We run several machine shops and equip them ourselves. Operators now push gears and other turned parts from machine to machine on hand trolleys, often still wet with coolant. We need a driverless cart that carries these parts between machines and shares the aisles with people on foot.

Parts are loaded one at a time by hand, or lifted off as a complete load by the shop hoist. A standing operator must be able to read and work the controls, and stop the cart from either end. What holds the parts must come off with hand tools, because we will try other loads. Our own fitters do all repairs.

The heaviest regular load is four gears, each 198 mm in diameter, 120 mm wide and 23.6 kg. Our charging stations have two contacts 46 mm apart, 175 mm above the floor, on an arm 70 mm long and 40 mm high. They supply up to 29 V and 30 A.

| Item | Target or limit |
|---|---|
| Quantity | 60 a year |
| Payload | 100 kg |
| Centre of the parts above the floor | 600 to 850 mm |
| Length × width × height | at most 1,300 × 750 × 1,250 mm |
| Empty mass | at most 160 kg |
| Speed, loaded, on the level | at least 0.9 m/s |
| Acceleration, loaded, up a 3% ramp | 0.5 m/s² |
| Turning round | within a 2,000 mm aisle |
| Floor joints and dips | 3 mm, loaded or empty |
| Running time | 8 h per charge |
| Battery; power drawn | 25.6 V nominal; at most 700 W |
| Coolant held, on a 3% ramp | 2 litres |
| Person leaning on the controls | 150 N, level, any direction |
| Enclosure | IP20 |
| Safety | ISO 3691-4; stop functions to PL d |

**Design reasoning**

**What the ramp and the aisle ask**

I size the drive at the brief's limits: 160 kg empty plus 100 kg of parts. With 0.02 rolling resistance, the 3% ramp and 0.5 m/s², the thrust is 260 × (0.5 + 9.81 × 0.05) = 258 N. Two driven wheels of 100 mm radius then need 12.9 N m each.

Two wheels driven separately let the cart turn on the spot without a steering mechanism. An axle at mid-length would sweep the smallest circle, but it needs castors ahead of it as well. Those would stand beside the laser scanner, which looks out of the nose about 80 mm above the floor. I put the drive axle in front, 140 mm behind the front wall, and two 100 mm swivel castors at the rear. The price is a wide tail swing. The rear corner runs on a radius of 855 mm about the axle's middle, so the cart sweeps 1,710 mm. That fits the aisle.

**Two drives in one track**

The tyres stand 500 mm apart, centre to centre, with 450 mm clear between them. Encoder, brake, motor, gearbox and bearing carrier take 262 mm in a row. Two such rows cannot lie end to end, which rules out in-line gearmotors. A parallel-shaft gearbox puts its motor 48 mm off the axle. One motor lies ahead of the axle and the other behind, so they pass each other.

Each motor gives 0.8 N m at 3,000 rpm. Through 30:1 that is 24 N m before losses, about 21 N m at the wheel, against the 12.9 N m needed. The wheel turns at 100 rpm, or 1.05 m/s. The gearbox is rated at 45 N m.

The gearbox bears no wheel load. The axle runs in two 6005 bearings in a milled 6061 carrier. With 600 N on the tyre, the outer bearing carries 600 × 66 / 27.8 = 1,420 N. At a rating of about 11 kN that gives some 77,000 hours, side loads apart.

Four contact points on a rigid frame would leave a driven wheel hanging over a dip. So each carrier slides on two 16 mm shafts with ±10 mm of travel, pressed down by two springs. At mid-travel each spring is squeezed 15 mm at about 16 N/mm, so a wheel gets some 480 N. Unloading 100 kg takes about 200 N off each front wheel and lets the body rise 6 mm. About 4 mm is then left for a dip, which covers the 3 mm asked at steady speed, but only just when the cart pulls away. With the basket hoisted off, the body rises almost 1 mm more and pulling away leaves less than 3 mm, so the 4 mm rebound rings must be thinner. On the ramp the tyre needs 129 / 480 = 0.27 of grip, and about the same once the drive's own weight and the shift of load to the rear are counted. On an oily floor that must be tried; if the smooth tread slips, it needs grooves.

**Bringing the parts up to hand height**

The deck is at 330 mm, too low to load from. A lifting table would add a drive for a height that never changes. I use a fixed stainless riser with its top at 593 mm and a wire basket on it. The gears' axes then lie at 717 mm.

They lie fore and aft in a cradle with 45° slopes, lined with 2 mm NBR. The two brakes can give 2 × 30 / 0.1 = 600 N, or 2.4 m/s² at 253 kg. On the slopes the gears then need only 2.4 / (9.81 × 1.41) = 0.17 of friction to stay put; a single gear, with less mass to stop, needs 0.25, still to be tried with oil on the liner. The basket has two lifting loops. In 8 mm wire I estimate up to 140 MPa when it is hoisted with 100 kg. Soft 304 yields near 210 MPa, and lifting gear should bear twice its load without yielding. The basket is therefore made of 10 mm wire: 140 × 0.8³ = 72 MPa in bending, for 3 kg more. A proof load must confirm this. The pegs that place the basket stand 1 mm clear of its wires, and the sensor ends 2 mm below its flag.

The riser stands in a welded drip tray with a 24 mm rim. On a 3% ramp the depth falls from 24 mm to about 1 mm along the tray. Over 0.203 m² of free floor that holds 2.5 litres. The riser's corners are open at the floor, so its inside fills as well. That makes up for the steeper tilt of the empty cart, whose nose stands 6 mm higher. Pulling away uphill or a hard stop can still slop a full tray over its rim. People slip on coolant, so the rim must be higher; hard stops with 2 litres aboard must settle its height, and the module's cable plug, just above the front rim, may have to move up.

Four 15 × 30 mm aluminium bars carry the module to two rails. With 1,200 N in all, each bar takes 150 N at two points, 104 mm inside its supports. That is about 10 MPa, even with the tapped hole taken off its width. Eight M6 screws and one cable plug release the module.

**Frame, skin and processes**

Sixty a year does not pay for press tools, so most pieces are laser-cut sheet, bent or rolled. The frame is welded S235: a 4 mm floor, 25 mm square posts, an 8 mm castor bridge and a 6 mm deck frame. Tabs and slots place its plates, which saves fixtures. Most threads and the dowel holes are drilled after welding, when the frame has finished moving. The plates above the floor are windowed where nothing bears on them, to save mass.

Hood and head are mostly 2 mm 5052 aluminium. Riser and drip tray are 304, because they live in coolant. The deck cover is vacuum-formed ABS, the scanner guard and lamp lenses are printed in PA12, and the bumpers are foam blown in shut moulds. Carriers, axles and hubs are machined.

**A column that people lean on**

The head stands on a rolled steel column, open at the back so that sensors and cables can be reached. A closed tube would be stiffer, but nobody could plug in its cables. A 150 N push at 1,135 mm puts 150 × 0.76 = 114 N m on the foot joint, so an M6 screw there pulls about 470 N in a push to the rear and 570 N in one to the side. The column's slimmest section, through a sensor's hole, has a modulus of about 14.3 cm³ and would see only 114 / 14.3 = 8 MPa. An empty cart of 120 kg would resist with only 120 × 9.81 × 0.17 = 200 N m, against 170 N m from the push. That margin of 1.2 should be 1.5, which takes 1.5 × 170 / (9.81 × 0.17) = 153 kg. So the floor is open only at the wheels and castors, and a steel bar of 60 × 50 × 370 mm, 8.7 kg, lies across it under the battery's front edge. With some 144 kg in all other pieces, that makes 153 kg. In the tail, where the castors stand closer together than the driven wheels, the bar would do less against a push to the side. The scales must confirm the 144 kg; the bar has room to grow by 50 mm, or 1.2 kg. Once the hoist has taken the basket off, which weighs 12.6 kg, about 140 kg are left and the margin is 140 × 9.81 × 0.17 / 170 = 1.4. Ballast for that too would bring the complete cart to 166 kg, past the limit of 160 kg, so a wider stance of the castors must be worked out, and the push also tried with the basket off. An open column is weak in twist, so a push on a corner of the head is the case to work out and test; more ties across the back would stiffen it.

**Seeing, touching and stopping**

The safety scanner covers the front. Twenty ultrasonic modules watch what stands above its plane. Each side has a foam bumper with a switch strip that runs round to the middle of the tail. Behind the strip lie 28 mm of foam at the flank and 59 mm at the tail.

No scanner looks aft. In reverse and in turns on the spot, the safety controller therefore holds the tail to 0.15 m/s and sounds a buzzer. At 1 m/s² braking from there takes 11 mm, plus 15 mm for each 0.1 s of reaction. The flank's foam cannot give its full 28 mm, so reaction time and crush are to be settled before release. These turns are slow, about 10° a second; I accept that rather than add a second scanner. Stop buttons on the head and the tail act on two contactors and both brakes.

**Power and cables**

A 25.6 V, 66 Ah pack holds 1,690 Wh, or 211 W on average over 8 hours. Level running at 253 kg takes 52 W at the wheels, perhaps 80 W from the pack, and the electronics about 80 W. At full motor output, 500 W at the shafts and 85% efficiency, the total is about 670 W.

The motor, brake and encoder leads hang in loops for the suspension, held by a comb on the floor rib. All leads from the head and column meet in one keyed plug at the column's foot. The charging contacts sit 46 mm inside the bumper's rear face, within the arm's reach.

**Building and repairing it**

The ballast bar is lowered into the bare frame and screwed down from below. The drive units are built on the bench and set on dowels in the frame. Scanner, electrical plates and battery tray follow, then nose, walls, battery, doors, top plate, column, head and module. A door with its bumper comes off sideways after three screws in view, and its switch strip is unplugged. The 300 mm wide battery slides out through that opening once its stop and plug are off. A drive unit slides out sideways with the wall off too, but its four screws are reached from above, so module, column and top plate must come off first. That is the slowest repair. The column's back cover is best reached with the module off.

**Check against the brief**

- Payload: the bars and rails carry 100 kg; the basket's proof load is to be tested.
- Height of the parts: met, 717 mm, within 600 to 850 mm.
- Size: met, 1,155 × 670 × 1,135 mm against 1,300 × 750 × 1,250 mm.
- Empty mass: about 153 kg by the volumes of the pieces, ballast included; to be weighed. What is not yet drawn must fit in the 7 kg left, or come off the ballast.
- Speed: met, 1.05 against 0.9 m/s.
- Ramp: met for torque, 21 against 12.9 N m; grip on oil to be tested.
- Turning: met, 1,710 mm in a 2,000 mm aisle.
- Floor dips: missed by the sum when pulling away with the basket off; otherwise to be tested; about 4 mm is left when empty at steady speed, and less when pulling away.
- Running time: to be tested; about 160 W on the level against 211 W.
- 700 W: not shown; 670 W is close, and the motors' 2 × 20 A peaks could draw 1,024 W, so the motor controller must cap the total.
- Battery voltage and charging station: met; 25.6 V, contacts 46 mm apart at 175 mm, 46 mm deep for a 70 mm arm, and a 32 A breaker for 30 A.
- Coolant: met, at least 2.5 litres on the ramp, standing or at steady speed; missed when the cart pulls away uphill or stops hard with a full tray, which takes a higher rim.
- Leaning: to be tested; column and foot screws are strong enough for a central push, but a push on a corner twists the column, and with the basket off the margin against tipping is 1.4, not 1.5.
- IP20 and ISO 3691-4: to be tested on the finished cart.
- PL d: not shown; to be calculated for each stop function from its circuit and failure data.
- Controls: met for the screen, whose middle is about 1 m above the floor; missed for the start and reset buttons, only 108 mm above it, and for the key and main switches at the tail, at about 260 mm. Start, reset and key switch must move to the head; the column's plug may need more contacts.
- Stopping from either end: met at the head; missed for a standing person at the tail, where the button is only 252 mm above the floor and takes a stoop. A post on a rear corner of the frame must carry this button and the main switch at hand height, clear of the hoisted basket and of the load tray, which comes off to the rear.
- Removing what holds the parts: met, with eight M6 screws and one plug.
- Quantity: the processes need only simple tools, but the hours for 60 carts are still to be added up.

**Not yet drawn**

The model below still lacks these, and each holds up its release:
- the drip tray's new rim
- thinner rebound rings
- the castors' wider stance
- the tail post
- operating switches on the head

design.py (build123d, millimetres) builds the pieces and their assembly, and ends with product, the parts list, where each made piece names the folder of its shop programs. Its other words: bodies: what moves as one, the first standing still; joins: how the copies of a body hold; joints: a tree, each at 0 in the pose drawn; stops: copies that meet at the end of a range; couples: gears, screws, belts and cables; rolls: how it runs on the floor; springs: their two ends; cables: drawn only; order: each copy with the way it comes from, and how far; show: about six seconds of the product at work; along: threaded on before the wire is fixed; carries: the load of its use; yearly: how many are made in a year; spec: the ratings, loads, sizes and flows of such a product; drives: what moves each axis; tools: tool points with their payload. Part 1 of 4:

FILE: design.py
"""UNITR transport robot with a basket module. It drives toward -x; x = 0 is the flat of the front wall."""
from math import acos, cos, radians, sin, tan

from build123d import *


def both(*points):
    """The points and their mirror images about the centre plane."""
    return [(p[0], s * p[1]) for p in points for s in (-1, 1)]


def corners(a, b, at=(0, 0)):
    return [(at[0] + s * a, at[1] + t * b) for s in (-1, 1) for t in (-1, 1)]


def ring(d, count):
    return [(d / 2 * cos(radians(a)), d / 2 * sin(radians(a))) for a in range(180 // count, 360, 360 // count)]


SIDES = (-1, 1)  # left, right
CLEAR = {2.5: 2.9, 3: 3.4, 4: 4.5, 5: 5.5, 6: 6.6, 8: 9}  # clearance holes
PITCH = {2.5: 0.45, 3: 0.5, 4: 0.7, 5: 0.8, 6: 1, 8: 1.25, 12: 1, 22: 1}
CLINCH_HOLE = {4: 5.4, 5: 6.4, 6: 8.7}
STANDOFF_D = {3: 4.2, 4: 7.1}
SUNK_HEAD = {6: 13.44}  # ISO 10642
DOWEL_SEAT, DOWEL_SLIP = 5.98, 6.03  # reamed: grips, and slides over, an ISO 2338 dowel 6 m6
PANEL_HOLE = 22.3  # IEC 60947-5-1 push buttons
SKIN, SEAM = 2, 0.4  # sheet of hood, column and head; gap between covers
COVER_HOLE = 5.5  # lets a cover shift on its M4 screws

# Hood
BODY_L, BODY_HALF, CORNER_R = 880, 290, 35
SKIRT_Z, FRAME_Z, TOP_T, TOP_ROUND, TOP_LIP = 42, 297, 6, 5, 3
LEDGE_Z = FRAME_Z + TOP_T
NOSE_X, NOSE_R, NOSE_BLEND, NOSE_ANGLE, NOSE_HALF, CHIN_Z = -10, 85, 100, 60, 182, 135
NOTCH_HALF, WALL_TOP, NOSE_FOOT = 53, FRAME_Z - SEAM, CHIN_Z + SEAM
STUD_Y, STUD_ZS = 173, (160, 270)
NOSE_STUDS = [(s * STUD_Y, z) for s in SIDES for z in STUD_ZS]
DOOR = [(40, SKIRT_Z), (40, 190), (68, 190), (68, 160), (500, 160), (515, 228), (832, 228), (832, SKIRT_Z)]
DOOR_RADII, DOOR_GAP, DOOR_T = [0, 8, 8, 10, 15, 15, 20, 0], 1, 2.5
DOOR_SCREWS = [(54, 177), (622, 217)]
LENS_Z, LENS_H, LENS_REACH, LENS_SCREW = 248, 20, 60, 72  # reach and screws are measured from the corner
LAMP_SEAT = 37
FITTING_Z, BUTTON_Y, SERVICE_Y = 108, 130, -180
TYPE_PLATE, TYPE_SIZE, TYPE_T = (590, 256), (94, 42), 1
TYPE_RIVETS = corners(42, 16, TYPE_PLATE)
GUARD_L, GUARD_HALF, GUARD_R, GUARD_BACK, GUARD_SCREWS = 50, 68, 25, 12, [(-60, 124), (60, 124)]
SIDE_SCREW, FRONT_SCREWS = (790, 245), [(-230, 50), (230, 50)]
TOP_SCREWS = both((13, 190), (30, 262), (107, 274.5), *((275 + 141.5 * k, 274.5) for k in range(5)))
DECK_RIM, DECK_Z, DECK_WALL, DECK_DRAFT, DECK_ROUND = LEDGE_Z + 0.3, 330, 3, 4, 7
DECK_FRONT, DECK_REAR, DECK_HALF, DECK_CORNER, DECK_NOSE_R, DECK_BLEND = 24, 858, 234, 55, 79, 110
DECK_SCREWS, DECK_HOLE = both((310, 212), (770, 212)), 5
DECK_SLOT, SEAL_LAP, DECK_SEAL_T = (638, 10, 5, (481, -140)), 8, 2  # length, width, radius, middle
DECK_PLUG, DECK_PLUG_HOLE = (213, 314), 10

# Tail
TAIL_HALF, TAIL_SHOULDER, TAIL_WINDOW, TAIL_SILL = 110, 20, 88, 148
TAIL_SCREWS, BUMPER_SCREWS = [(s * 99, z) for s in SIDES for z in (190, 275)], [(s * 99, 156) for s in SIDES]
TAIL_FITTINGS = KEY_SWITCH, MAIN_SWITCH, SOUNDER, TAIL_STOP = (-62, 268), (0, 252), (-62, 228), (62, 252)
TAIL_SONAR, VENTS = (200, 250), [(y, 190) for y in range(128, 241, 16)]
CHARGE_Z, CHARGE_T, CONTACT_Y, CHARGE_SCREW_Y = 175, 28, 23, 56
CONTACT_W, CONTACT_H, CONTACT_T, CONTACT_SINK = 36, 30, 6, 3
CONTACT_AT, SLEEVE_D, SHOULDER_L, LUG_REACH = CHARGE_T - CONTACT_SINK, 10, 8, 9

# Bumpers: each is one unit with its side door, and comes off sideways after three screws
BUMPER_HALF, BUMPER_REAR, BUMPER_FRONT, BUMPER_R = 335, 955, 36, 90
BUMPER_Z0, BUMPER_SHOULDER, BUMPER_Z1, BUMPER_SLOPE = 35, 118, 143, 26
BUMPER_NOTCH = (834, 856, 131)  # from, to, floor
BUMPER_END, BUMPER_SKIN, HOLLOW_H = 1.5, 5, 50
RAIL_GAP, RAIL_T, RAIL_TOP, EAR_W = DOOR_T - SKIN, 3, 130, 24
RAIL_OUT = RAIL_GAP + RAIL_T
RAIL_RIVETS = [(x, z) for x in (100, 380, 700) for z in (60, 96)]
PIN_D, PIN_L, PIN_THREAD, PIN_HOLE, PIN_Z = 12, 32, 14, 12.5, 96
STRIP_X0, STRIP_Z, STRIP_H, STRIP_T, STRIP_LEAD_X, STRIP_WAY = 90, 78, 20, 8, 440, 14

# Frame
FLOOR_Z0, FLOOR_T, PLATE_T, BRIDGE_T, DECK_FRAME_T, FRAME_INSET = 40, 4, 5, 8, 6, SKIN + 0.5
FLOOR_Z, POST_TOP = FLOOR_Z0 + FLOOR_T, FRAME_Z - DECK_FRAME_T
POST, POST_WALL, POST_R, POST_Y, FRONT_POST_Y = 25, 2, 3, 274.5, 95
POST_X, BULKHEAD_X, TAIL_X = (275, 490, 841), SKIN + PLATE_T, BODY_L - SKIN
POSTS, DOOR_POSTS = both((BULKHEAD_X + POST / 2, FRONT_POST_Y), (POST_X[2], POST_Y)), both(*((x, POST_Y) for x in POST_X[:2]))
POST_L = POST_TOP - FLOOR_Z0
DOOR_PINS = [*((x, PIN_Z) for x in POST_X[:2]), (815, FLOOR_Z + PIN_HOLE / 2)]  # two go through posts, the last lies on the floor plate
RIB_X, RIB_H, RIB_HALF = POST_X[0] - POST / 2 - PLATE_T, 30, POST_Y + POST / 2
SPLASH_X, SPLASH_T = 664, 3
BALLAST_X, BALLAST_W, BALLAST_L, BALLAST_H, BALLAST_SCREW_Y = 501, 60, 370, 50, 150
TAB_L, TAB_PLAY, TAB_SHORT = 20, 0.2, 0.5  # tabs and slots place every plate of the frame
FLOOR_TAB_Y, DECK_TAB_Y, TAIL_TAB_Y = 170, 60, 100
COMB_T, COMB_Z, COMB_SCREWS = 6, 160, [(-60, 64), (60, 64)]
CABLE_WAY, ENTRY_D, ENTRY_ROOM = (62, 0), 50, 58
# The column's leads where they pass a cable entry: diameter and place
STOP_LEAD, PANEL_LEAD, ANTENNA_LEADS, SONAR_LEADS = (5, 12, 0), (7, -8, 0), [(3, 10, s * 11) for s in SIDES], [(2.5, -6, s * 17) for s in SIDES]

# Drive units: the driven axle is in front, behind the column
AXLE_X, WHEEL_R, WHEEL_W, TRACK = 140, 100, 50, 500
HUB_R, DISH_R, DISH_IN, DISH_OUT = 85, 72, 8, 12
RATIO, TRAVEL = 30, 10
BUMP = TRAVEL + 8  # how far a knock lifts the wheel, with the buffer squeezed
MOTOR_OFFSET = 48  # the right motor lies ahead of the axle and the left one behind it, so that they pass each other
# Stations along the axle, from the centre plane
ENCODER_AT, BRAKE_AT, MOTOR_AT, GEARBOX_AT, CARRIER_AT = -44, -18, 10, 98, 174
CARRIER_L, CARRIER_H, CARRIER_T = 150, 74, 44
CAP_AT, GUIDE_AT, WHEEL_AT = CARRIER_AT + CARRIER_T, CARRIER_AT + CARRIER_T / 2, (TRACK - WHEEL_W) / 2
BEARING_BORE, BEARING_D, BEARING_W, BEARING_SEAT, CAP_T = 25, 47, 12, 47.01, 3  # 6005 in an H7 seat
SPIGOT_D, SPIGOT_L, SPIGOT_SEAT = 40, 3, 4  # the gearbox's spigot, 40 h7, sits in the shoulder that stops the bearings
BEARING_ATS = (CARRIER_AT + SPIGOT_SEAT, CAP_AT - BEARING_W - 0.2)
STUB_D, STUB_AT, STUB_END, COLLAR_D, SEAT_D = 16, 150, 177, 30, 20
SEAT_AT, WEB_END = WHEEL_AT + DISH_IN, WHEEL_AT + WHEEL_W - DISH_OUT
AXLE_END = WEB_END - 1
STUB_KEY, WHEEL_KEY = (5, 18, 163, 3), (6, 20, 247.5, 3.5)  # DIN 6885: width, length, middle, depth in the shaft
HUB_KEYWAY, AXLE_THREAD, END_WASHER_T = SEAT_D / 2 + 2.8, 20, 8
GEARBOX_BOLTS, MOTOR_BOLTS, BRAKE_BOLTS, ENCODER_BOLTS = corners(32, 30), ring(90, 4), [(-26, 0), (26, 0)], [(-16, -16), (16, 16)]
CAP_BOLTS, CAP_THREAD, GEARBOX_THREAD, GEARBOX_SINK = ring(70, 4), 12, 15, 8
HUB_HOLES, HUB_HOLE_D = ring(100, 10), 25
GUIDE_X, GUIDE_D, BUSH_D, BUSH_L = 55, 16, 22, 30  # ISO 2795 bushes in an H7 bore
GUIDES, GUIDE_THREAD = [(-GUIDE_X, 0), (GUIDE_X, 0)], 15
FOOT_HALF, BRACKET_T, BRACKET_HALF, BRACKET_W, SPRING_L = 112, 4, 80, 48, 50
ARCH_T, ARCH_HALF, ARCH_TOP, ARCH_W, ARCH_SLOT = 1.5, 108, 2 * WHEEL_R + BUMP + 3, 66, 72
FOOT_Z = FLOOR_Z + PLATE_T
SPRING_Z = WHEEL_R + CARRIER_H / 2
BRACKET_Z = SPRING_Z + SPRING_L
GUIDE_L, RING_T = BRACKET_Z - FOOT_Z, WHEEL_R - CARRIER_H / 2 - TRAVEL - FOOT_Z
SPRING_OD, SPRING_WIRE, SPRING_COILS, SPRING_FREE = 28.5, 3.5, 6, 65
FOOT_SCREWS, FOOT_DOWELS = corners(102, 11), [(-78, 0), (78, 0)]

# Casters
CASTER_X, CASTER_Y, CASTER_R, CASTER_H, TRAIL, CASTER_WELL = 765, 170, 50, 128, 35, 92
CASTER_BOLTS = corners(40, 30)
BRIDGE_Z = CASTER_H + BRIDGE_T

# Battery and electrics
BATTERY_X, BATTERY_L, BATTERY_HALF, BATTERY_H, TRAY_T = 670, 300, 215, 84, 1.5
BATTERY_Z, BATTERY_STOP_X = BRIDGE_Z + TRAY_T, DOOR_SCREWS[1][0]
BATTERY_SCREWS = both((BATTERY_STOP_X - 30, BATTERY_HALF + 15), (BATTERY_STOP_X + 30, BATTERY_HALF + 15))
PLUG_AT = (545, -BATTERY_HALF, 185)
POWER_X, SPACER_L = 382, 10
POWER_Z = FLOOR_Z + SPACER_L + SKIN
POWER_SCREWS = corners(76, 218)
DIN_SCREWS, FLOOR_RAIL = [(0, -205), (0, 70)], (585, 25)
DRIVER_Y, DRIVER_SCREWS = 162, corners(56, 40)
PILLAR_D, PILLAR_L, PILLAR_THREAD, PILLARS = 12, 147, 10, both((-99, 155), (102, 155))  # from the axle
CONTROL_Z = FLOOR_Z + PILLAR_L + SKIN
PC_AT, PC_SCREWS = (15, -85), corners(84, 40)  # from the axle
ROUTER_AT, ROUTER_SCREWS = (75, 90), [(0, -48), (0, 48)]
BOARD_AT, BOARD_L, BOARD_W, BOARD_T, BOARD_SCREWS, BOARD_LIFT = (-30, 80), 100, 90, 1.6, corners(45, 40), 8
SCANNER_X, SCANNER_Z0, SCANNER_Z1, SCANNER_Z2, SCANNER_BACK = -22, 64, 100, 216, 37
SCANNER_R, SCANNER_HALF, OPTIC_R = 43, 51, 46
SCANNER_SCREWS, SCANNER_FEET, SCANNER_SHEET = corners(36, 20, (0, 172)), corners(72, 20, (0, 172)), 3

# Column
COLUMN_R, COLUMN_BACK, FLARE_Z, FLARE_R, FLARE_ANGLE = 70, 60, 660, 600, 29.5
COLUMN_Z = DECK_Z + 0.5
COLUMN_FOOT_X = COLUMN_BACK + FLARE_R * (1 - cos(radians(FLARE_ANGLE)))
COLUMN_IN = COLUMN_R - SKIN
COLUMN_SCREWS = [(x, 358) for x in (8, 66, 124)]
SOCKET_X0, SOCKET_X1, SOCKET_TOP, SOCKET_BOLTS = -8, 131, 372, both((22, 36), (104, 36))
SHIM_T, SEAT_T, SEAT_X1, SEAT_TAB_XS = 0.5, 6, 123, (37, 95)
SOCKET_HALF = COLUMN_IN - SHIM_T
SEAT_Z, COLUMN_BOLTS = SOCKET_TOP + SEAT_T / 2, both((2, 30), (112, 52))
HARNESS, HARNESS_SCREWS, HARNESS_UP, HARNESS_DOWN = (34, 50), both((CABLE_WAY[0], 32)), 36, 22
SONAR_X, SONAR_ZS = 18, range(438, 871, 108)
SONAR_PITCH, SONAR_D, SONAR_HOLE, SONAR_SEAT, SONAR_SCREW = 26, 15.8, 16.5, 16, 8.5
SONAR_CANS, SONAR_POSTS = [(-SONAR_PITCH / 2, 0), (SONAR_PITCH / 2, 0)], [(0, -SONAR_SCREW), (0, SONAR_SCREW)]
TIE_T, TIE_Z, TIE_ANGLE, TIE_SCREW_Y = 4, 925, 16, 45
MODULE_LEAD, LEAD_HOLE = (151, -42), 16

# Head, in its own frame: x up the slope of the screen, z square to it, origin at the top edge
HEAD_AT, HEAD_TILT = (61, 0, 1115), 38
HEAD_L, HEAD_HALF, HEAD_D, HEAD_R_TOP, HEAD_R_LOW, FACET_H = 350, 217, 120, 45, 42, 34
HEAD_IN = HEAD_HALF - SKIN
PLATE_HALF = HEAD_IN - 0.6  # the screen plate's flanges spring out to the cheeks under their screws
TILT_C, TILT_S = cos(radians(HEAD_TILT)), sin(radians(HEAD_TILT))
HEAD = Plane(HEAD_AT, x_dir=(TILT_C, 0, TILT_S), z_dir=(-TILT_S, 0, TILT_C))
FACET_TOP, FACET_LOW = (-HEAD_L + FACET_H * TILT_S, 0), (-HEAD_L, -FACET_H * TILT_C)
CHEEK_SCREWS, LIP_SCREWS = [(-91, -41), (-251, -41)], [(y, -41) for y in (-198, -38, 38, 198)]
LIP_U, HEAD_VENT_Y, HEAD_VENT_ANGLE = SKIN + 0.1 - HEAD_L, 194, 20
HEAD_SCREWS, HEAD_WAY, DOUBLER_US = both((-122, 48), (-215, 30)), (-168, 0), (-260, -90)
SCREEN_U, BEZEL, PANEL_BODY, GLASS, PANEL_D = -191, (245, 315), (218, 290), (172, 222), 48
CLAMP_SCREWS, GASKET_T, GASKET_GAP = [(-60, 128), (60, 128)], 3, 2
PANEL_PLUG = (-70, -20, -PANEL_D - 14)
STOP_U, STOP_TRAVEL = -34, 4
ANTENNA_Y, ANTENNA_W = 75, -19
HEAD_SONAR_Y, TOP_SONAR, LOWER_SONAR_W, DOWN_SONAR_ANGLE = 130, (-292, 178), -51, 22

# Load module
MODULE_RAIL_X0, MODULE_RAIL_X1, MODULE_RAIL_Y, MODULE_RAIL_W, MODULE_RAIL_H = 142, 852, 254, 25, 30
CROSS_W, CROSS_H, CROSS_THREAD, MODULE_DOWEL_X, MODULE_HOLE = 15, 30, 10, 330, 7
BASE_Z = LEDGE_Z + MODULE_RAIL_H
TRAY_Z = BASE_Z + CROSS_H + SKIN
TRAY_X, TRAY_L, TRAY_HALF, TRAY_R = 539, 766, 270, 12
CROSS_HALF, PAD_T, RIM_GAP = TRAY_HALF - SKIN - 4, 6, 1  # only the cross bars bear on the rails
INOX, DRIP_T = 1.2, 1  # sheet of the riser and of the drip tray
DRIP_INSET, DRIP_H, RIM_HOLE = 2, 24, (-60, 15)
DRIP_Z = TRAY_Z + DRIP_T
BOX_X, BOX_L, BOX_HALF, BOX_TOP, BOX_BEND = 535, 744, 136, 593, 1.5
BOX_SCREW_XS, BOX_SCREW_Y, BOX_HOLE = (-308, -116, 116, 308), 150, 6
BOX_SCREWS, CROSS_XS = both(*((x, BOX_SCREW_Y) for x in BOX_SCREW_XS)), [BOX_X + x for x in BOX_SCREW_XS]
BOX_RIVETS = [(-355, 405), (-355, 577), (0, 577), (355, 577), (355, 405)]
END_RIVETS = [(-10, 577), (10, 577)]
END_GUARD_T, END_GUARD_SCREWS = 8, corners(95, 75, (0, 480))
MODULE_SOCKET, ELBOW_AT, ELBOW_L = (MODULE_LEAD[1], 432), 16, 26
HANDLE_X, HANDLE_Y, HANDLE_L, HANDLE_H, HANDLE_BAR, HANDLE_T = 886, 202, 124, 86, 17, 20
HANDLE_FEET, HANDLE_THREAD = both((0, (HANDLE_L - HANDLE_BAR) / 2)), 14
RING_D, WIRE_D, RING_L, RING_HALF, RING_R, RING_RISE = 10, 10, 720, 195, 16, 263
CROSS_WIRE_Z = BOX_TOP + WIRE_D / 2
RING_Z = CROSS_WIRE_Z + (RING_D + WIRE_D) / 2
STRUT_XS, STRUT_R, CORNER_POST_Y = (-225, 0, 225), 15, 160
LOOP_FOOT, LOOP_TOP, LOOP_RISE, LOOP_R = 80, 54, 293, 15
CROSS_WIRE_XS, LONG_WIRE_YS = range(-300, 301, 120), (118, 140)
PEG_D, PEG_H, PEG_THREAD, PEGS = 15, 25, 13, corners(313.5, 104.5)  # 1 clear of the wires
SENSOR_RISE, SENSOR_L = WIRE_D - 2, 40  # 2 below the flag of the basket
CRADLE_L, CRADLE_HALF, CRADLE_LIP, CRADLE_STOP = 600, 105, 40, 49
CRADLE_Z = BOX_TOP + WIRE_D - 2  # notched over the cross wires
GEAR_Z, GEAR_R, GEAR_W, GEAR_BORE, GEAR_TEETH, GEAR_MODULE, GEAR_HELIX, GEAR_PITCH = 717, 99, 120, 60, 46, 4, 15, 147
CRADLE_V = GEAR_Z - GEAR_R * 2 ** 0.5  # where the two 45 degree slopes would meet
LINER_T, LINER_W, LINER_Y = 2, 66, 66  # under the gears
SLOPE_V = CRADLE_V - LINER_T * 2 ** 0.5


# ---------------------------------------------------------------- features and sketches
CUT = Mode.SUBTRACT
PLAN, SIDE, FRONT = Plane.XY, Plane.XZ, Plane.YZ  # SIDE looks to the left, -y


def block(x0, x1, y0, y1, z0, z1, mode=Mode.ADD):
    with Locations(((x0 + x1) / 2, (y0 + y1) / 2, (z0 + z1) / 2)):
        Box(abs(x1 - x0), abs(y1 - y0), abs(z1 - z0), mode=mode)


def rods(plane, points, d, a, b, mode=Mode.ADD):
    """Cylinders square to the plane, from a to b along its normal."""
    with Locations(*[plane.location * Pos(u, v, (a + b) / 2) for u, v in points]):
        Cylinder(d / 2, abs(b - a), mode=mode)


def rod(d, a, b, mode=Mode.ADD):
    rods(PLAN, [(0, 0)], d, a, b, mode)


def holes(plane, points, d, a, b):
    rods(plane, points, d, a, b, CUT)


def sunk_holes(plane, points, size, depth):
    with Locations(*[plane.location * Pos(u, v) for u, v in points]):
        CounterSinkHole(CLEAR[size] / 2, SUNK_HEAD[size] / 2, depth, 90)


def tapped(plane, points, size, depth):
    """Blind threads below the plane, drilled three pitches deeper."""
    core, drilled = round(size - PITCH[size], 1), depth + 3 * PITCH[size]
    point = core / 2 / tan(radians(59))
    holes(plane, points, size, 0, -depth)
    holes(plane, points, core, 0, -drilled)
    with Locations(*[plane.location * Pos(u, v, -drilled - point / 2) for u, v in points]):
        Cone(0, core / 2, point, mode=CUT)


def outline(points, radii=0, plane=PLAN):
    """A polygon with a radius at each corner."""
    radii = radii if isinstance(radii, list) else [radii] * len(points)
    with BuildSketch(plane) as sketch:
        with BuildLine():
            add(rounded_path([Vector(*p) for p in points], radii, True))
        make_face()
    return sketch.sketch


def rounded_path(points, radii, closed=False):
    """Lines and tangent arcs along a row of points."""
    ends, arcs, count = [], [], len(points)
    for k, (p, r) in enumerate(zip(points, radii)):
        if not r:
            ends.append((p, p))
            continue
        back, on = (points[k - 1] - p).normalized(), (points[(k + 1) % count] - p).normalized()
        half = acos(back.dot(on)) / 2
        ends.append((p + back * (r / tan(half)), p + on * (r / tan(half))))
        arcs.append(Edge.make_three_point_arc(ends[-1][0], p + (back + on).normalized() * (r / sin(half) - r), ends[-1][1]))
    runs = [(a[1], b[0]) for a, b in zip(ends, ends[1:] + ends[:closed])]
    return Wire.combine(arcs + [Edge.make_line(a, b) for a, b in runs if (b - a).length > 1e-6])[0]


def symmetric(half):
    """A half outline, closed by its mirror image about u = 0."""
    return half + [(-u, v) for u, v in half[::-1]]


def rectangle(length, width, r=0, at=(0, 0), plane=PLAN):
    return outline([(at[0] + s * length / 2, at[1] + t * width / 2) for s, t in ((-1, -1), (1, -1), (1, 1), (-1, 1))], r, plane)


def beside(points, by):
    """An open row of points moved to its left, with mitred corners."""
    ways = [(Vector(*b) - Vector(*a)).normalized() for a, b in zip(points, points[1:])]
    lefts = [Vector(-w.Y, w.X) for w in ways]
    pairs = zip(lefts[:1] + lefts, lefts + lefts[-1:])
    return [tuple(Vector(*p) + (a + b) * (by / (1 + a.dot(b))))[:2] for p, (a, b) in zip(points, pairs)]


def turns(points):
    """1 where the row turns left, -1 where it turns right."""
    return [1 if (b[0] - a[0]) * (c[1] - b[1]) > (b[1] - a[1]) * (c[0] - b[0]) else -1 for a, b, c in zip(points, points[1:], points[2:])]


def bent(points, t, radii, plane=PLAN):
    """The section of a bent sheet: the points lie on one face, the metal is on their left, and the radii are inside ones."""
    radii = radii if isinstance(radii, list) else [radii] * (len(points) - 2)
    face = [r + t * (way > 0) for r, way in zip(radii, turns(points))]
    back = [r + t * (way < 0) for r, way in zip(radii, turns(points))]
    return outline(points + beside(points, t)[::-1], [0, *face, 0, 0, *back[::-1], 0], plane)


def prism(sketch, plane, a, b, mode=Mode.ADD):
    """Extrudes a sketch that lies on the plane from a to b along its normal."""
    extrude(sketch.moved(Location(plane.z_dir * a)), b - a, dir=plane.z_dir, mode=mode)


def turned(profile, mode=Mode.ADD):
    """Revolves (radius, z) points about z."""
    revolve(outline(profile, plane=SIDE), Axis.Z, mode=mode)


def wire(points, d, r):
    """Sweeps a round wire along a row of points with bends of radius r."""
    points = [Vector(*p) for p in points]
    with BuildSketch(Plane(points[0], z_dir=points[1] - points[0])) as section:
        Circle(d / 2)
    sweep(section.sketch, rounded_path(points, [0] + [r] * (len(points) - 2) + [0]))


def nose_points(front, r):
    """The corners that the nose's arcs round off, from right to left."""
    tip = NOSE_X - r / cos(radians(NOSE_ANGLE))
    half = (front - tip) / tan(radians(NOSE_ANGLE))
    return [(front, half), (tip, 0), (front, -half)]


def body_plan(front, rear, half, r, nose_r, blend, inset=0, z=0):
    front, rear, half, r = front + inset, rear - inset, half - inset, r - inset
    points = [(front, -half), (rear, -half), (rear, half), (front, half), *nose_points(front, nose_r - inset)]
    return outline(points, [r] * 4 + [blend + inset, nose_r - inset, blend + inset], PLAN.offset(z))


def scanner_room(gap, a, b, mode):
    rods(PLAN, [(SCANNER_X, 0)], 2 * (SCANNER_R + gap), a, b, mode)
    prism(rectangle(47 + 2 * gap, 2 * (SCANNER_HALF + gap), 5, (SCANNER_BACK - 23.5, 0)), PLAN, a, b, mode)


def tabs(x, t, y, z0, z1):
    """A pair of tabs on a plate of thickness t that stands across the frame at x."""
    for s in SIDES:
        block(x, x + t, s * y - TAB_L / 2, s * y + TAB_L / 2, z0, z1)


def slots(x, t, y, z0, z1):
    """The slots for such a pair."""
    for s in SIDES:
        prism(rectangle(t + TAB_PLAY, TAB_L + TAB_PLAY, 0, (x + t / 2, s * y)), PLAN, z0, z1, CUT)


def post_notches(posts, z0, z1):
    half = (POST + TAB_PLAY) / 2
    for x, y in posts:
        s = 1 if y > 0 else -1
        block(x - half, x + half, y - s * half, s * BODY_HALF if abs(y) == POST_Y else y + s * half, z0, z1, CUT)


def sonar_holes(planes, screwed=True):
    """Openings for ultrasonic modules; each plane lies on the inside of the wall and looks out."""
    for plane in planes:
        holes(plane, SONAR_CANS, SONAR_HOLE if screwed else SONAR_SEAT, -1, 5)
        if screwed:
            holes(plane, SONAR_POSTS, CLEAR[2.5], -1, 5)


# Where the ultrasonic modules sit
COLUMN_SONARS = [Plane((SONAR_X, s * COLUMN_IN, z), (0, 0, 1), (0, s, 0)) for s in SIDES for z in SONAR_ZS]
TAIL_SONARS = [Plane((TAIL_X, s * TAIL_SONAR[0], TAIL_SONAR[1]), (0, s, 0), (1, 0, 0)) for s in SIDES]
FACET_OUT = Vector(-TILT_C, 0, TILT_S)
FACET_MID = Vector((FACET_TOP[0] + FACET_LOW[0]) / 2, 0, FACET_LOW[1] / 2) - FACET_OUT * SKIN
DOWN_OUT = Vector(-cos(radians(DOWN_SONAR_ANGLE)), 0, -sin(radians(DOWN_SONAR_ANGLE)))
DOWN_MID = Vector(HEAD_R_LOW - HEAD_L, 0, HEAD_R_LOW - HEAD_D) + DOWN_OUT * (HEAD_R_LOW - SKIN - 1.55)
TOP_SONARS = [Plane((TOP_SONAR[0], s * TOP_SONAR[1], -SKIN), (1, 0, 0), (0, 0, 1)) for s in SIDES]
FACET_SONARS = [Plane(FACET_MID + (0, s * HEAD_SONAR_Y, 0), (0, s, 0), FACET_OUT) for s in SIDES]
LOWER_SONARS = [Plane((SKIN - HEAD_L, s * HEAD_SONAR_Y, LOWER_SONAR_W), (0, s, 0), (-1, 0, 0)) for s in SIDES]
DOWN_SONARS = [Plane(DOWN_MID + (0, s * HEAD_SONAR_Y, 0), (0, s, 0), DOWN_OUT) for s in SIDES]

# Holes of the frame, from the places of what is screwed to it
UNIT_SCREWS = [(AXLE_X + x, s * GUIDE_AT + y) for s in SIDES for x, y in FOOT_SCREWS]
UNIT_DOWELS = [(AXLE_X + x, s * GUIDE_AT + y) for s in SIDES for x, y in FOOT_DOWELS]
POWER_HOLES = [(POWER_X + x, y) for x, y in POWER_SCREWS]
FLOOR_RAIL_HOLES = [(FLOOR_RAIL[0] + x, FLOOR_RAIL[1] + y) for x, y in DIN_SCREWS]
CASTER_HOLES = [(CASTER_X + x, s * CASTER_Y + y) for s in SIDES for x, y in CASTER_BOLTS]
MODULE_SCREWS = both(*((x, MODULE_RAIL_Y) for x in CROSS_XS))
MODULE_DOWELS = both((MODULE_DOWEL_X, MODULE_RAIL_Y))
PILLAR_HOLES = [(AXLE_X + x, y) for x, y in PILLARS]
HANDLE_SCREWS = both(*((HANDLE_X, HANDLE_Y + y) for _, y in HANDLE_FEET))
TRAY_SCREWS = [(BOX_X + x, y) for x, y in BOX_SCREWS]


def moved(points, by):
    return [(x + by[0], y + by[1]) for x, y in points]


# ---------------------------------------------------------------- frame
def frame_plan():
    return rectangle(BODY_L - 2 * FRAME_INSET, 2 * (BODY_HALF - FRAME_INSET), CORNER_R - FRAME_INSET, (BODY_L / 2, 0))


def make_floor_plate():
    """It is shut under all electrics, and open only inside the wheel arches and behind the splash wall."""
    with BuildPart() as part:
        prism(frame_plan(), PLAN, FLOOR_Z0, FLOOR_Z)
        for s in SIDES:  # wheel wells
            prism(rectangle(188, 100, 5, (AXLE_X, s * (WHEEL_AT + 46))), PLAN, FLOOR_Z0, FLOOR_Z, CUT)
        prism(rectangle(2 * CASTER_WELL, 2 * (CASTER_Y + CASTER_WELL), CASTER_WELL, (CASTER_X, 0)), PLAN, FLOOR_Z0, FLOOR_Z, CUT)
        post_notches(POSTS + DOOR_POSTS, FLOOR_Z0, FLOOR_Z)
        for x, t, y in ((SKIN, PLATE_T, FLOOR_TAB_Y), (RIB_X, PLATE_T, FLOOR_TAB_Y), (SPLASH_X, SPLASH_T, FLOOR_TAB_Y), (TAIL_X - PLATE_T, PLATE_T, TAIL_TAB_Y)):
            slots(x, t, y, FLOOR_Z0, FLOOR_Z)
        holes(PLAN, [(AXLE_X + x, s * GUIDE_AT) for s in SIDES for x, _ in GUIDES], 13, FLOOR_Z0, FLOOR_Z)  # heads of the shaft screws
        holes(PLAN, UNIT_SCREWS, CLINCH_HOLE[6], FLOOR_Z0, FLOOR_Z)
        holes(PLAN, PILLAR_HOLES + both((BALLAST_X, BALLAST_SCREW_Y)), CLEAR[5], FLOOR_Z0, FLOOR_Z)
        holes(PLAN, UNIT_DOWELS, DOWEL_SEAT, FLOOR_Z0, FLOOR_Z)
        holes(PLAN, POWER_HOLES + FLOOR_RAIL_HOLES, 4, FLOOR_Z0, FLOOR_Z)
    return part.part


def make_ballast_bar():
    """Keeps the empty robot on its wheels when someone leans on the head."""
    with BuildPart() as part:
        block(-BALLAST_W / 2, BALLAST_W / 2, -BALLAST_L / 2, BALLAST_L / 2, 0, BALLAST_H)
        tapped(-PLAN, both((0, BALLAST_SCREW_Y)), 5, PILLAR_THREAD)
    return part.part


def make_bulkhead():
    """Carries the front of the floor between the wheels, and the scanner, the nose and both walls."""
    inner, outer, notch = FRONT_POST_Y - POST / 2, FRONT_POST_Y + POST / 2, NOTCH_HALF + 0.5
    wings = [p for z in STUD_ZS for p in ((outer, z - 10), (NOSE_HALF + 13, z - 10), (NOSE_HALF + 13, z + 10), (outer, z + 10))]
    edge = [(250, FLOOR_Z), (250, 90), (outer, 90), *wings, (outer, POST_TOP)]
    hat = SCANNER_HALF + 1 + 2 * SCANNER_SHEET
    window = [(inner, POST_TOP - 30), (inner, SCANNER_Z2), (hat, SCANNER_Z2), (hat, CHIN_Z - 1), (notch, CHIN_Z - 1), (notch, SCANNER_Z0 - 3)]
    with BuildPart() as part:
        prism(outline(symmetric(edge), [4 * (FLOOR_Z < z < POST_TOP) for _, z in symmetric(edge)], FRONT), FRONT, SKIN, BULKHEAD_X)
        prism(outline(symmetric(window), 2, FRONT), FRONT, SKIN, BULKHEAD_X, CUT)
        tabs(SKIN, PLATE_T, FLOOR_TAB_Y, FLOOR_Z0 + TAB_SHORT, FLOOR_Z)
        tabs(SKIN, PLATE_T, DECK_TAB_Y, POST_TOP, FRAME_Z - TAB_SHORT)
        holes(FRONT, NOSE_STUDS, COVER_HOLE, SKIN, BULKHEAD_X)
        holes(FRONT, GUARD_SCREWS + FRONT_SCREWS, 4, SKIN, BULKHEAD_X)
        holes(FRONT, SCANNER_FEET, 5, SKIN, BULKHEAD_X)
    return part.part


def make_floor_rib():
    with BuildPart() as part:
        block(0, PLATE_T, -RIB_HALF, RIB_HALF, FLOOR_Z, FLOOR_Z + RIB_H)
        tabs(0, PLATE_T, FLOOR_TAB_Y, FLOOR_Z0 + TAB_SHORT, FLOOR_Z)
        holes(FRONT, COMB_SCREWS, 4, 0, PLATE_T)
    return part.part


BRIDGE_WINDOW, BRIDGE_WAIST, BRIDGE_WAIST_X = (260, 424, 20, (575, 0)), (134, 90, 20), 585


def make_splash_wall():
    """Parts the casters from the electrics. Its shoulders and those of the tail plate set the height of the caster bridge."""
    half = (BRIDGE_WINDOW[1] - TAB_PLAY) / 2
    with BuildPart() as part:
        block(0, SPLASH_T, -RIB_HALF, RIB_HALF, FLOOR_Z, CASTER_H)
        block(0, SPLASH_T, -half, half, CASTER_H, BRIDGE_Z - TAB_SHORT)
        tabs(0, SPLASH_T, FLOOR_TAB_Y, FLOOR_Z0 + TAB_SHORT, FLOOR_Z)
    return part.part


TAIL_BLOCK_SCREWS = [(s * CHARGE_SCREW_Y, CHARGE_Z) for s in SIDES]


def make_tail_plate():
    """Carries the charging contacts, the tail's switches, and the ends of both walls and bumpers."""
    edge = [(TAIL_HALF + TAIL_SHOULDER, FLOOR_Z), (TAIL_HALF + TAIL_SHOULDER, CASTER_H), (TAIL_HALF, CASTER_H), (TAIL_HALF, POST_TOP)]
    with BuildPart() as part:
        prism(outline(symmetric(edge), 0, FRONT), FRONT, -PLATE_T, 0)
        prism(rectangle(200, 56, 10, (0, (FLOOR_Z + CASTER_H) / 2), FRONT), FRONT, -PLATE_T, 0, CUT)
        tabs(-PLATE_T, PLATE_T, TAIL_TAB_Y, FLOOR_Z0 + TAB_SHORT, FLOOR_Z)
        tabs(-PLATE_T, PLATE_T, DECK_TAB_Y, POST_TOP, FRAME_Z - TAB_SHORT)
        holes(FRONT, [(s * CONTACT_Y, CHARGE_Z) for s in SIDES], 30, -PLATE_T, 0)
        holes(FRONT, TAIL_FITTINGS, PANEL_HOLE, -PLATE_T, 0)
        holes(FRONT, BUMPER_SCREWS, 6, -PLATE_T, 0)
        holes(FRONT, TAIL_BLOCK_SCREWS, 5, -PLATE_T, 0)
        holes(FRONT, TAIL_SCREWS, 4, -PLATE_T, 0)
    return part.part


def make_wall_lug():
    with BuildPart() as part:
        prism(outline([(-15, -12), (15, -12), (15, POST_TOP - SIDE_SCREW[1]), (-15, POST_TOP - SIDE_SCREW[1])], [4, 4, 0, 0], SIDE), SIDE, 0, PLATE_T)
        block(-TAB_L / 2, TAB_L / 2, -PLATE_T, 0, POST_TOP - SIDE_SCREW[1], FRAME_Z - TAB_SHORT - SIDE_SCREW[1])
        holes(SIDE, [(0, 0)], 4, 0, PLATE_T)
    return part.part


def make_post():
    with BuildPart() as part:
        prism(rectangle(POST, POST, POST_R), PLAN, 0, POST_L)
        prism(rectangle(POST - 2 * POST_WALL, POST - 2 * POST_WALL, POST_R - POST_WALL), PLAN, 0, POST_L, CUT)
    return part.part


def make_door_post():
    with BuildPart() as part:
        add(make_post())
        holes(SIDE, [(0, PIN_Z - FLOOR_Z0)], PIN_HOLE, -POST, POST)
    return part.part


def make_caster_bridge():
    tail = TAIL_HALF + TAB_PLAY / 2
    with BuildPart() as part:
        prism(frame_plan(), PLAN, CASTER_H, BRIDGE_Z)
        block(0, POST_X[1] - POST / 2, -BODY_HALF, BODY_HALF, CASTER_H, BRIDGE_Z, CUT)
        block(TAIL_X - PLATE_T - TAB_PLAY / 2, BODY_L, -tail, tail, CASTER_H, BRIDGE_Z, CUT)
        post_notches(POSTS[2:] + DOOR_POSTS[2:], CASTER_H, BRIDGE_Z)
        prism(rectangle(*BRIDGE_WINDOW), PLAN, CASTER_H, BRIDGE_Z, CUT)
        for s in SIDES:  # ahead of the splash wall its arms carry only the pack
            prism(rectangle(*BRIDGE_WAIST, (BRIDGE_WAIST_X, s * BODY_HALF)), PLAN, CASTER_H, BRIDGE_Z, CUT)
        prism(rectangle(92, 230, 20, (CASTER_X + 8, 0)), PLAN, CASTER_H, BRIDGE_Z, CUT)
        holes(PLAN, CASTER_HOLES, 8, CASTER_H, BRIDGE_Z)
        holes(PLAN, BATTERY_SCREWS, 5, CASTER_H, BRIDGE_Z)
    return part.part


def make_deck_frame():
    x0, x1, z0 = POST_X[0] + 18, POST_X[2] + 8, POST_TOP
    with BuildPart() as part:
        prism(frame_plan(), PLAN, z0, FRAME_Z)
        prism(rectangle(x1 - x0, 480, 8, ((x0 + x1) / 2, 0)), PLAN, z0, FRAME_Z, CUT)
        prism(rectangle(115, 130, 15, (195, 0)), PLAN, z0, FRAME_Z, CUT)
        for s in SIDES:  # a driver reaches the screws of drive units and control plate through these
            prism(rectangle(234, 128, 8, (AXLE_X, s * 176)), PLAN, z0, FRAME_Z, CUT)
            prism(rectangle(TAB_L + TAB_PLAY, PLATE_T + TAB_PLAY, 0, (SIDE_SCREW[0], s * (BODY_HALF - SKIN - PLATE_T / 2))), PLAN, z0, FRAME_Z, CUT)
        for x in (SKIN, TAIL_X - PLATE_T):
            slots(x, PLATE_T, DECK_TAB_Y, z0, FRAME_Z)
        holes(PLAN, [CABLE_WAY], ENTRY_ROOM, z0, FRAME_Z)
        holes(PLAN, SOCKET_BOLTS + TOP_SCREWS + MODULE_SCREWS, 6, z0, FRAME_Z)
    return part.part


# ---------------------------------------------------------------- drive unit
# Foot, bracket, arch, shafts, springs and rebound rings stand upright; the rest is built along its z, which is the axle and points outward.
def make_guide_foot():
    with BuildPart() as part:
        prism(rectangle(2 * FOOT_HALF, CARRIER_T, 4), PLAN, 0, PLATE_T)
        holes(PLAN, FOOT_SCREWS + GUIDES, CLEAR[6], 0, PLATE_T)  # the shafts are tightened with the carrier on, and so stand true to it
        holes(PLAN, FOOT_DOWELS[:1], DOWEL_SLIP, 0, PLATE_T)
        prism(rectangle(9, 6.2, 3.1, FOOT_DOWELS[1]), PLAN, 0, PLATE_T, CUT)
    return part.part


def make_spring_bracket():
    leg = BRACKET_HALF
    with BuildPart() as part:
        hat = [(-FOOT_HALF, 0), (-leg, 0), (-leg, GUIDE_L), (leg, GUIDE_L), (leg, 0), (FOOT_HALF, 0)]
        prism(bent(hat, BRACKET_T, 4, SIDE), SIDE, -BRACKET_W / 2, BRACKET_W / 2)
        holes(PLAN, FOOT_SCREWS, CLEAR[6], 0, BRACKET_T)
        holes(PLAN, GUIDES + [(0, 0)], CLEAR[6], GUIDE_L, GUIDE_L + BRACKET_T)
    return part.part


def make_wheel_arch():
    """Shuts the wheel off from the electrics; the side door is its outer wall. y = 0 lies on the spring bracket."""
    low, relief = FLOOR_Z + 0.5, 3 * ARCH_T
    with BuildPart() as part:
        prism(bent([(-ARCH_HALF, ARCH_W), (-ARCH_HALF, 0), (ARCH_HALF, 0), (ARCH_HALF, ARCH_W)], ARCH_T, ARCH_T), PLAN, low, ARCH_TOP - relief)
        roof = bent([(ARCH_W, ARCH_TOP), (0, ARCH_TOP), (0, ARCH_TOP - relief)], ARCH_T, ARCH_T, FRONT)
        prism(roof, FRONT, relief - ARCH_HALF, ARCH_HALF - relief)
        for s in SIDES:  # the flanges meet at the corners
            block(s * (ARCH_HALF - ARCH_T), s * ARCH_HALF, relief, ARCH_W, ARCH_TOP - relief, ARCH_TOP)
            block(s * (ARCH_HALF - relief), s * (ARCH_HALF - ARCH_T - SEAM), relief, ARCH_W, ARCH_TOP - ARCH_T, ARCH_TOP)
        prism(rectangle(ARCH_SLOT, 2 * (ARCH_SLOT + BUMP), 8, (0, WHEEL_R - ARCH_SLOT / 2), SIDE), SIDE, -ARCH_T, 0, CUT)  # the bearing cap rides in it
    return part.part


def make_guide_shaft():
    with BuildPart() as part:
        rod(GUIDE_D, 0, GUIDE_L)
        chamfer(part.edges().filter_by(GeomType.CIRCLE), 1)
        tapped(PLAN.offset(GUIDE_L), [(0, 0)], 6, GUIDE_THREAD)
        tapped(-PLAN, [(0, 0)], 6, GUIDE_THREAD)
    return part.part


def make_spring():
    with BuildPart() as part:
        rod(SPRING_OD, 0, SPRING_L)
        rod(SPRING_OD - 2 * SPRING_WIRE, 0, SPRING_L, CUT)
    return part.part


def make_rebound_ring():
    with BuildPart() as part:
        rod(38, 0, RING_T)
        rod(GUIDE_D + 0.4, 0, RING_T, CUT)
    return part.part


def make_wheel_carrier():
    low, high, guides = -CARRIER_H / 2, CARRIER_H / 2, [(-GUIDE_X, GUIDE_AT), (GUIDE_X, GUIDE_AT)]
    r, spigot, step = BEARING_SEAT / 2, SPIGOT_D / 2, CARRIER_AT + SPIGOT_SEAT
    with BuildPart() as part:
        block(-CARRIER_L / 2, CARRIER_L / 2, low, high, CARRIER_AT, CAP_AT)
        turned([(0, CARRIER_AT), (spigot + 0.5, CARRIER_AT), (spigot, CARRIER_AT + 0.5), (spigot, step),
                (r, step), (r, CAP_AT - 0.5), (r + 0.5, CAP_AT), (0, CAP_AT)], CUT)
        holes(SIDE, guides, BUSH_D, low, high)
        mouths = part.edges().filter_by(GeomType.CIRCLE).group_by(Axis.Y)
        chamfer(mouths[0] + mouths[-1], 0.5)
        tapped(-PLAN.offset(CARRIER_AT), GEARBOX_BOLTS, 6, GEARBOX_THREAD)
        tapped(PLAN.offset(CAP_AT), CAP_BOLTS, 5, CAP_THREAD)
    return part.part


def keyway(key, d):
    width, length, middle, depth = key
    prism(rectangle(width, length, width / 2, (0, middle), SIDE), SIDE, -d / 2 + depth, -d / 2 - 1, CUT)


def axle_profile():
    stub, journal, collar, seat = STUB_D / 2 - 0.01, BEARING_BORE / 2 + 0.005, COLLAR_D / 2, SEAT_D / 2 - 0.01
    a, b = BEARING_ATS[0] + BEARING_W, BEARING_ATS[1]
    return [(0, STUB_AT), (stub - 1, STUB_AT), (stub, STUB_AT + 1), (stub, STUB_END), (journal - 1, STUB_END), (journal, STUB_END + 1),
            (journal, a), (collar, a), (collar, b), (journal, b), (journal, SEAT_AT - 0.5), (journal - 0.5, SEAT_AT), (seat, SEAT_AT),
            (seat, AXLE_END - 1), (seat - 1, AXLE_END), (0, AXLE_END)]


def make_axle():
    with BuildPart() as part:
        turned(axle_profile())
        tapped(PLAN.offset(AXLE_END), [(0, 0)], 8, AXLE_THREAD)
        keyway(STUB_KEY, STUB_D)
        keyway(WHEEL_KEY, SEAT_D)
    return part.part


def make_bearing_cap():
    with BuildPart() as part:
        prism(rectangle(68, 68, 9), PLAN, 0, CAP_T)
        rod(BEARING_D - 6, 0, CAP_T, CUT)
        holes(PLAN, CAP_BOLTS, CLEAR[5], 0, CAP_T)
    return part.part


def dish(face, floor):
    """The hub's profile from a face down to the bore."""
    up = 1 if face > floor else -1
    return [(DISH_R, face), (DISH_R, floor + 3 * up), (DISH_R - 3, floor), (SEAT_D / 2 + 0.5, floor), (SEAT_D / 2, floor - 0.5 * up)]


def make_wheel_hub():
    a, b = WHEEL_AT, WHEEL_AT + WHEEL_W
    with BuildPart() as part:
        turned([*dish(a, SEAT_AT)[::-1], (HUB_R, a), (HUB_R, b), *dish(b, WEB_END)])
        holes(PLAN, HUB_HOLES, HUB_HOLE_D, a, b)
        block(0, HUB_KEYWAY, -WHEEL_KEY[0] / 2, WHEEL_KEY[0] / 2, a, b, CUT)
    return part.part


def make_tread():
    a, b = WHEEL_AT, WHEEL_AT + WHEEL_W
    with BuildPart() as part:
        revolve(outline([(HUB_R, a), (WHEEL_R, a), (WHEEL_R, b), (HUB_R, b)], [0, 8, 8, 0], SIDE), Axis.Z)
    return part.part


def make_wheel_washer():
    """Spans the hub's bore, and clamps the hub against the axle's shoulder."""
    with BuildPart() as part:
        rod(36, 0, END_WASHER_T)
        rod(CLEAR[8], 0, END_WASHER_T, CUT)
    return part.part


# ---------------------------------------------------------------- mounts of the electrics
def make_battery_tray():
    """The pack slides on it through either door. Behind the splash wall it roofs the casters."""
    half, x0, x1 = BATTERY_L / 2 + 3.5, BATTERY_X - BATTERY_L / 2 + 23, SPLASH_X - 9
    with BuildPart() as part:
        prism(bent([(-half, 25), (-half, 0), (half, 0), (half, 25)], TRAY_T, 1.5, SIDE), SIDE, 5 - BODY_HALF, BODY_HALF - 5)
        prism(rectangle(x1 - x0, 340, 20, ((x0 + x1) / 2 - BATTERY_X, 0)), PLAN, 0, TRAY_T, CUT)
        holes(PLAN, moved(BATTERY_SCREWS, (-BATTERY_X, 0)), CLEAR[5], 0, TRAY_T)
        holes(PLAN, moved(CASTER_HOLES, (-BATTERY_X, 0)), 12, 0, TRAY_T)
    return part.part


STOP_REACH, STOP_NUT_Z = BODY_HALF - SKIN - BATTERY_HALF, DOOR_SCREWS[1][1] - BATTERY_Z


def make_battery_stop():
    """A hook that holds one end of the pack down, and a tab for the door's rear screw; y = 0 is the pack's end face."""
    top = STOP_NUT_Z + 9
    with BuildPart() as part:
        prism(bent([(-20, BATTERY_H), (2, BATTERY_H), (2, 0), (STOP_REACH - 18, 0), (STOP_REACH, 18), (STOP_REACH, top)], SKIN, 2, FRONT), FRONT, -45, 45)
        for s in SIDES:  # a key passes the tab
            prism(outline([(s * 45, 30), (s * 14, 50), (s * 14, top), (s * 45, top)], [0, 6, 0, 0], SIDE), SIDE, -STOP_REACH, SKIN - STOP_REACH, CUT)
        holes(SIDE, [(0, STOP_NUT_Z)], CLINCH_HOLE[5], -STOP_REACH, SKIN - STOP_REACH)
        holes(PLAN, [(x - BATTERY_STOP_X, y - BATTERY_HALF) for x, y in BATTERY_SCREWS if y > 0], CLEAR[5], 0, SKIN)
    return part.part


def make_power_plate():
    with BuildPart() as part:
        prism(rectangle(172, 460, 8), PLAN, -SKIN, 0)
        holes(PLAN, POWER_SCREWS, CLEAR[4], -SKIN, 0)
        holes(PLAN, DIN_SCREWS + moved(DRIVER_SCREWS, (0, DRIVER_Y)), CLINCH_HOLE[4], -SKIN, 0)
    return part.part

# The leads of a drive unit: diameter, station of the plug, its height over the axle, and the seats in the comb, left and right
MOTOR_PLUG, BRAKE_PLUG, ENCODER_PLUG = (11, MOTOR_AT + 64, COMB_Z - WHEEL_R, (-125, 115)), (4, BRAKE_AT + 14, 36, (14, -6)), (5, ENCODER_AT + 13, 24, (45, -31))


def make_cable_comb():
    """The leads of both drive units snap into it, so that only their bows move."""
    with BuildPart() as part:
        edge = [(70, COMB_SCREWS[0][1] - 10), (138, COMB_Z - 20), (138, COMB_Z + 10)]
        prism(outline(symmetric(edge), 4, FRONT), FRONT, -COMB_T, 0)
        for d, _, _, seats in (MOTOR_PLUG, BRAKE_PLUG, ENCODER_PLUG):
            holes(FRONT, [(y, COMB_Z) for y in seats], d, -COMB_T, 0)
            for y in seats:
                block(-COMB_T, 0, y - 0.4 * d, y + 0.4 * d, COMB_Z, COMB_Z + 10, CUT)
        holes(FRONT, COMB_SCREWS, CLEAR[4], -COMB_T, 0)
    return part.part


def make_pillar():
    with BuildPart() as part:
        rod(PILLAR_D, 0, PILLAR_L)
        tapped(PLAN.offset(PILLAR_L), [(0, 0)], 5, PILLAR_THREAD)
        tapped(-PLAN, [(0, 0)], 5, PILLAR_THREAD)
    return part.part


def make_control_plate():
    with BuildPart() as part:
        (front, y), rear = PILLARS[1], PILLARS[-1][0]
        edge = [(front + 14, y - 14), (front - 7, y - 14), (front - 7, y + 10), (rear + 13, y + 10)]
        prism(outline(edge + [(u, -v) for u, v in edge[::-1]], 5), PLAN, -SKIN, 0)
        holes(PLAN, PILLARS, CLEAR[5], -SKIN, 0)
        holes(PLAN, moved(PC_SCREWS, PC_AT) + moved(ROUTER_SCREWS, ROUTER_AT), CLINCH_HOLE[4], -SKIN, 0)
        holes(PLAN, moved(BOARD_SCREWS, BOARD_AT), STANDOFF_D[3], -SKIN, 0)
    return part.part


def make_interface_board():
    with BuildPart() as part:
        block(-BOARD_L / 2, BOARD_L / 2, -BOARD_W / 2, BOARD_W / 2, 0, BOARD_T)
        holes(PLAN, BOARD_SCREWS, 3.2, 0, BOARD_T)
    return part.part


def make_scanner_bracket():
    """A hat round the scanner's back; its brims lie on the front of the bulkhead."""
    leg, face, (brim, top) = SCANNER_HALF + 1, SKIN - SCANNER_SHEET, SCANNER_FEET[-1]
    hat = [(face, brim + 12), (face, leg), (SCANNER_BACK, leg), (SCANNER_BACK, -leg), (face, -leg), (face, -brim - 12)]
    with BuildPart() as part:
        prism(bent(hat, SCANNER_SHEET, 3), PLAN, SCANNER_FEET[0][1] - 12, top + 12)
        holes(FRONT, SCANNER_SCREWS, CLEAR[5], SCANNER_BACK, SCANNER_BACK + SCANNER_SHEET)
        holes(FRONT, SCANNER_FEET, CLEAR[5], face, SKIN)
    return part.part


# ---------------------------------------------------------------- hood
def hood_wall():
    """The features that both walls have, on the left side. A wall slides off sideways, past the nose and the tail's fittings."""
    inner = BODY_HALF - SKIN
    prism(bent([(0, -NOTCH_HALF), (0, -BODY_HALF), (BODY_L, -BODY_HALF), (BODY_L, -SEAM)], SKIN, CORNER_R - SKIN), PLAN, SKIRT_Z, WALL_TOP)
    block(0, SKIN, 0, -NOSE_HALF, CHIN_Z, FRAME_Z, CUT)
    prism(outline(DOOR, DOOR_RADII, SIDE), SIDE, inner, BODY_HALF, CUT)
    block(0, LENS_REACH, -BODY_HALF, LENS_REACH - BODY_HALF, LENS_Z - LENS_H / 2, LENS_Z + LENS_H / 2, CUT)
    holes(FRONT, [(LENS_SCREW - BODY_HALF, LENS_Z)], CLEAR[4], 0, SKIN)
    holes(SIDE, [(LENS_SCREW, LENS_Z)], CLEAR[4], inner, BODY_HALF)
    holes(FRONT, [(-BUTTON_Y, FITTING_Z)], PANEL_HOLE, 0, SKIN)
    holes(SIDE, [SIDE_SCREW], COVER_HOLE, inner, BODY_HALF)
    holes(FRONT, GUARD_SCREWS + FRONT_SCREWS, COVER_HOLE, 0, SKIN)
    holes(FRONT, TAIL_SCREWS, COVER_HOLE, TAIL_X, BODY_L)
    holes(FRONT, BUMPER_SCREWS, 8, TAIL_X, BODY_L)
    prism(rectangle(2 * TAIL_WINDOW, 2 * (FRAME_Z - TAIL_SILL), 4, (0, FRAME_Z), FRONT), FRONT, TAIL_X, BODY_L, CUT)
    sonar_holes(TAIL_SONARS[:1])
    for y, z in VENTS:
        prism(rectangle(6, 60, 3, (-y, z), FRONT), FRONT, TAIL_X, BODY_L, CUT)


def make_left_wall():
    with BuildPart() as part:
        hood_wall()
        holes(FRONT, [(SERVICE_Y, FITTING_Z)], PANEL_HOLE, 0, SKIN)
        holes(SIDE, TYPE_RIVETS, 2.8, BODY_HALF - SKIN, BODY_HALF)  # 2.6 once coated
    return part.part


def make_right_wall():
    with BuildPart() as part:
        hood_wall()
        mirror(about=SIDE, mode=Mode.REPLACE)
    return part.part


def make_nose():
    with BuildPart() as part:
        path = [(0, NOSE_HALF - SEAM), *nose_points(0, NOSE_R), (0, SEAM - NOSE_HALF)]
        prism(bent(path, SKIN, [NOSE_BLEND, NOSE_R - SKIN, NOSE_BLEND]), PLAN, NOSE_FOOT, WALL_TOP)
        holes(FRONT, NOSE_STUDS, 4, 0, SKIN)  # flush studs
    return part.part


def make_chin():
    """Closes the nose from below, round the scanner."""
    z0, z1 = NOSE_FOOT, NOSE_FOOT + SKIN
    with BuildPart() as part:
        prism(body_plan(0, BODY_L, BODY_HALF, CORNER_R, NOSE_R, NOSE_BLEND, SKIN + 0.1), PLAN, z0, z1)
        block(SKIN - SEAM, BODY_L, -BODY_HALF, BODY_HALF, z0, z1, CUT)
        for s in SIDES:
            block(-NOSE_R, SKIN, s * 135, s * BODY_HALF, z0, z1, CUT)
        scanner_room(2, z0, z1, CUT)
    return part.part


def make_top_plate():
    with BuildPart() as part:
        extrude(body_plan(0, BODY_L, BODY_HALF, CORNER_R, NOSE_R, NOSE_BLEND, -TOP_LIP, FRAME_Z), TOP_T, dir=(0, 0, 1))
        fillet(part.edges().group_by(Axis.Z)[-1], TOP_ROUND)
        prism(rectangle(650, 390, 30, (495, 0)), PLAN, FRAME_Z, LEDGE_Z, CUT)
        holes(PLAN, [CABLE_WAY], ENTRY_ROOM, FRAME_Z, LEDGE_Z)
        holes(PLAN, [MODULE_LEAD], LEAD_HOLE, FRAME_Z, LEDGE_Z)
        holes(PLAN, SOCKET_BOLTS + MODULE_SCREWS, MODULE_HOLE, FRAME_Z, LEDGE_Z)
        holes(PLAN, MODULE_DOWELS, DOWEL_SEAT, FRAME_Z, LEDGE_Z)
        holes(PLAN, DECK_SCREWS, STANDOFF_D[4], FRAME_Z, LEDGE_Z)
        sunk_holes(PLAN.offset(LEDGE_Z), TOP_SCREWS, 6, TOP_T)
    return part.part


def make_door_lug():
    with BuildPart() as part:
        prism(rectangle(26, 32, 3, (0, 4)), PLAN, -SKIN, 0)
        rod(CLINCH_HOLE[5], -SKIN, 0, CUT)
    return part.part
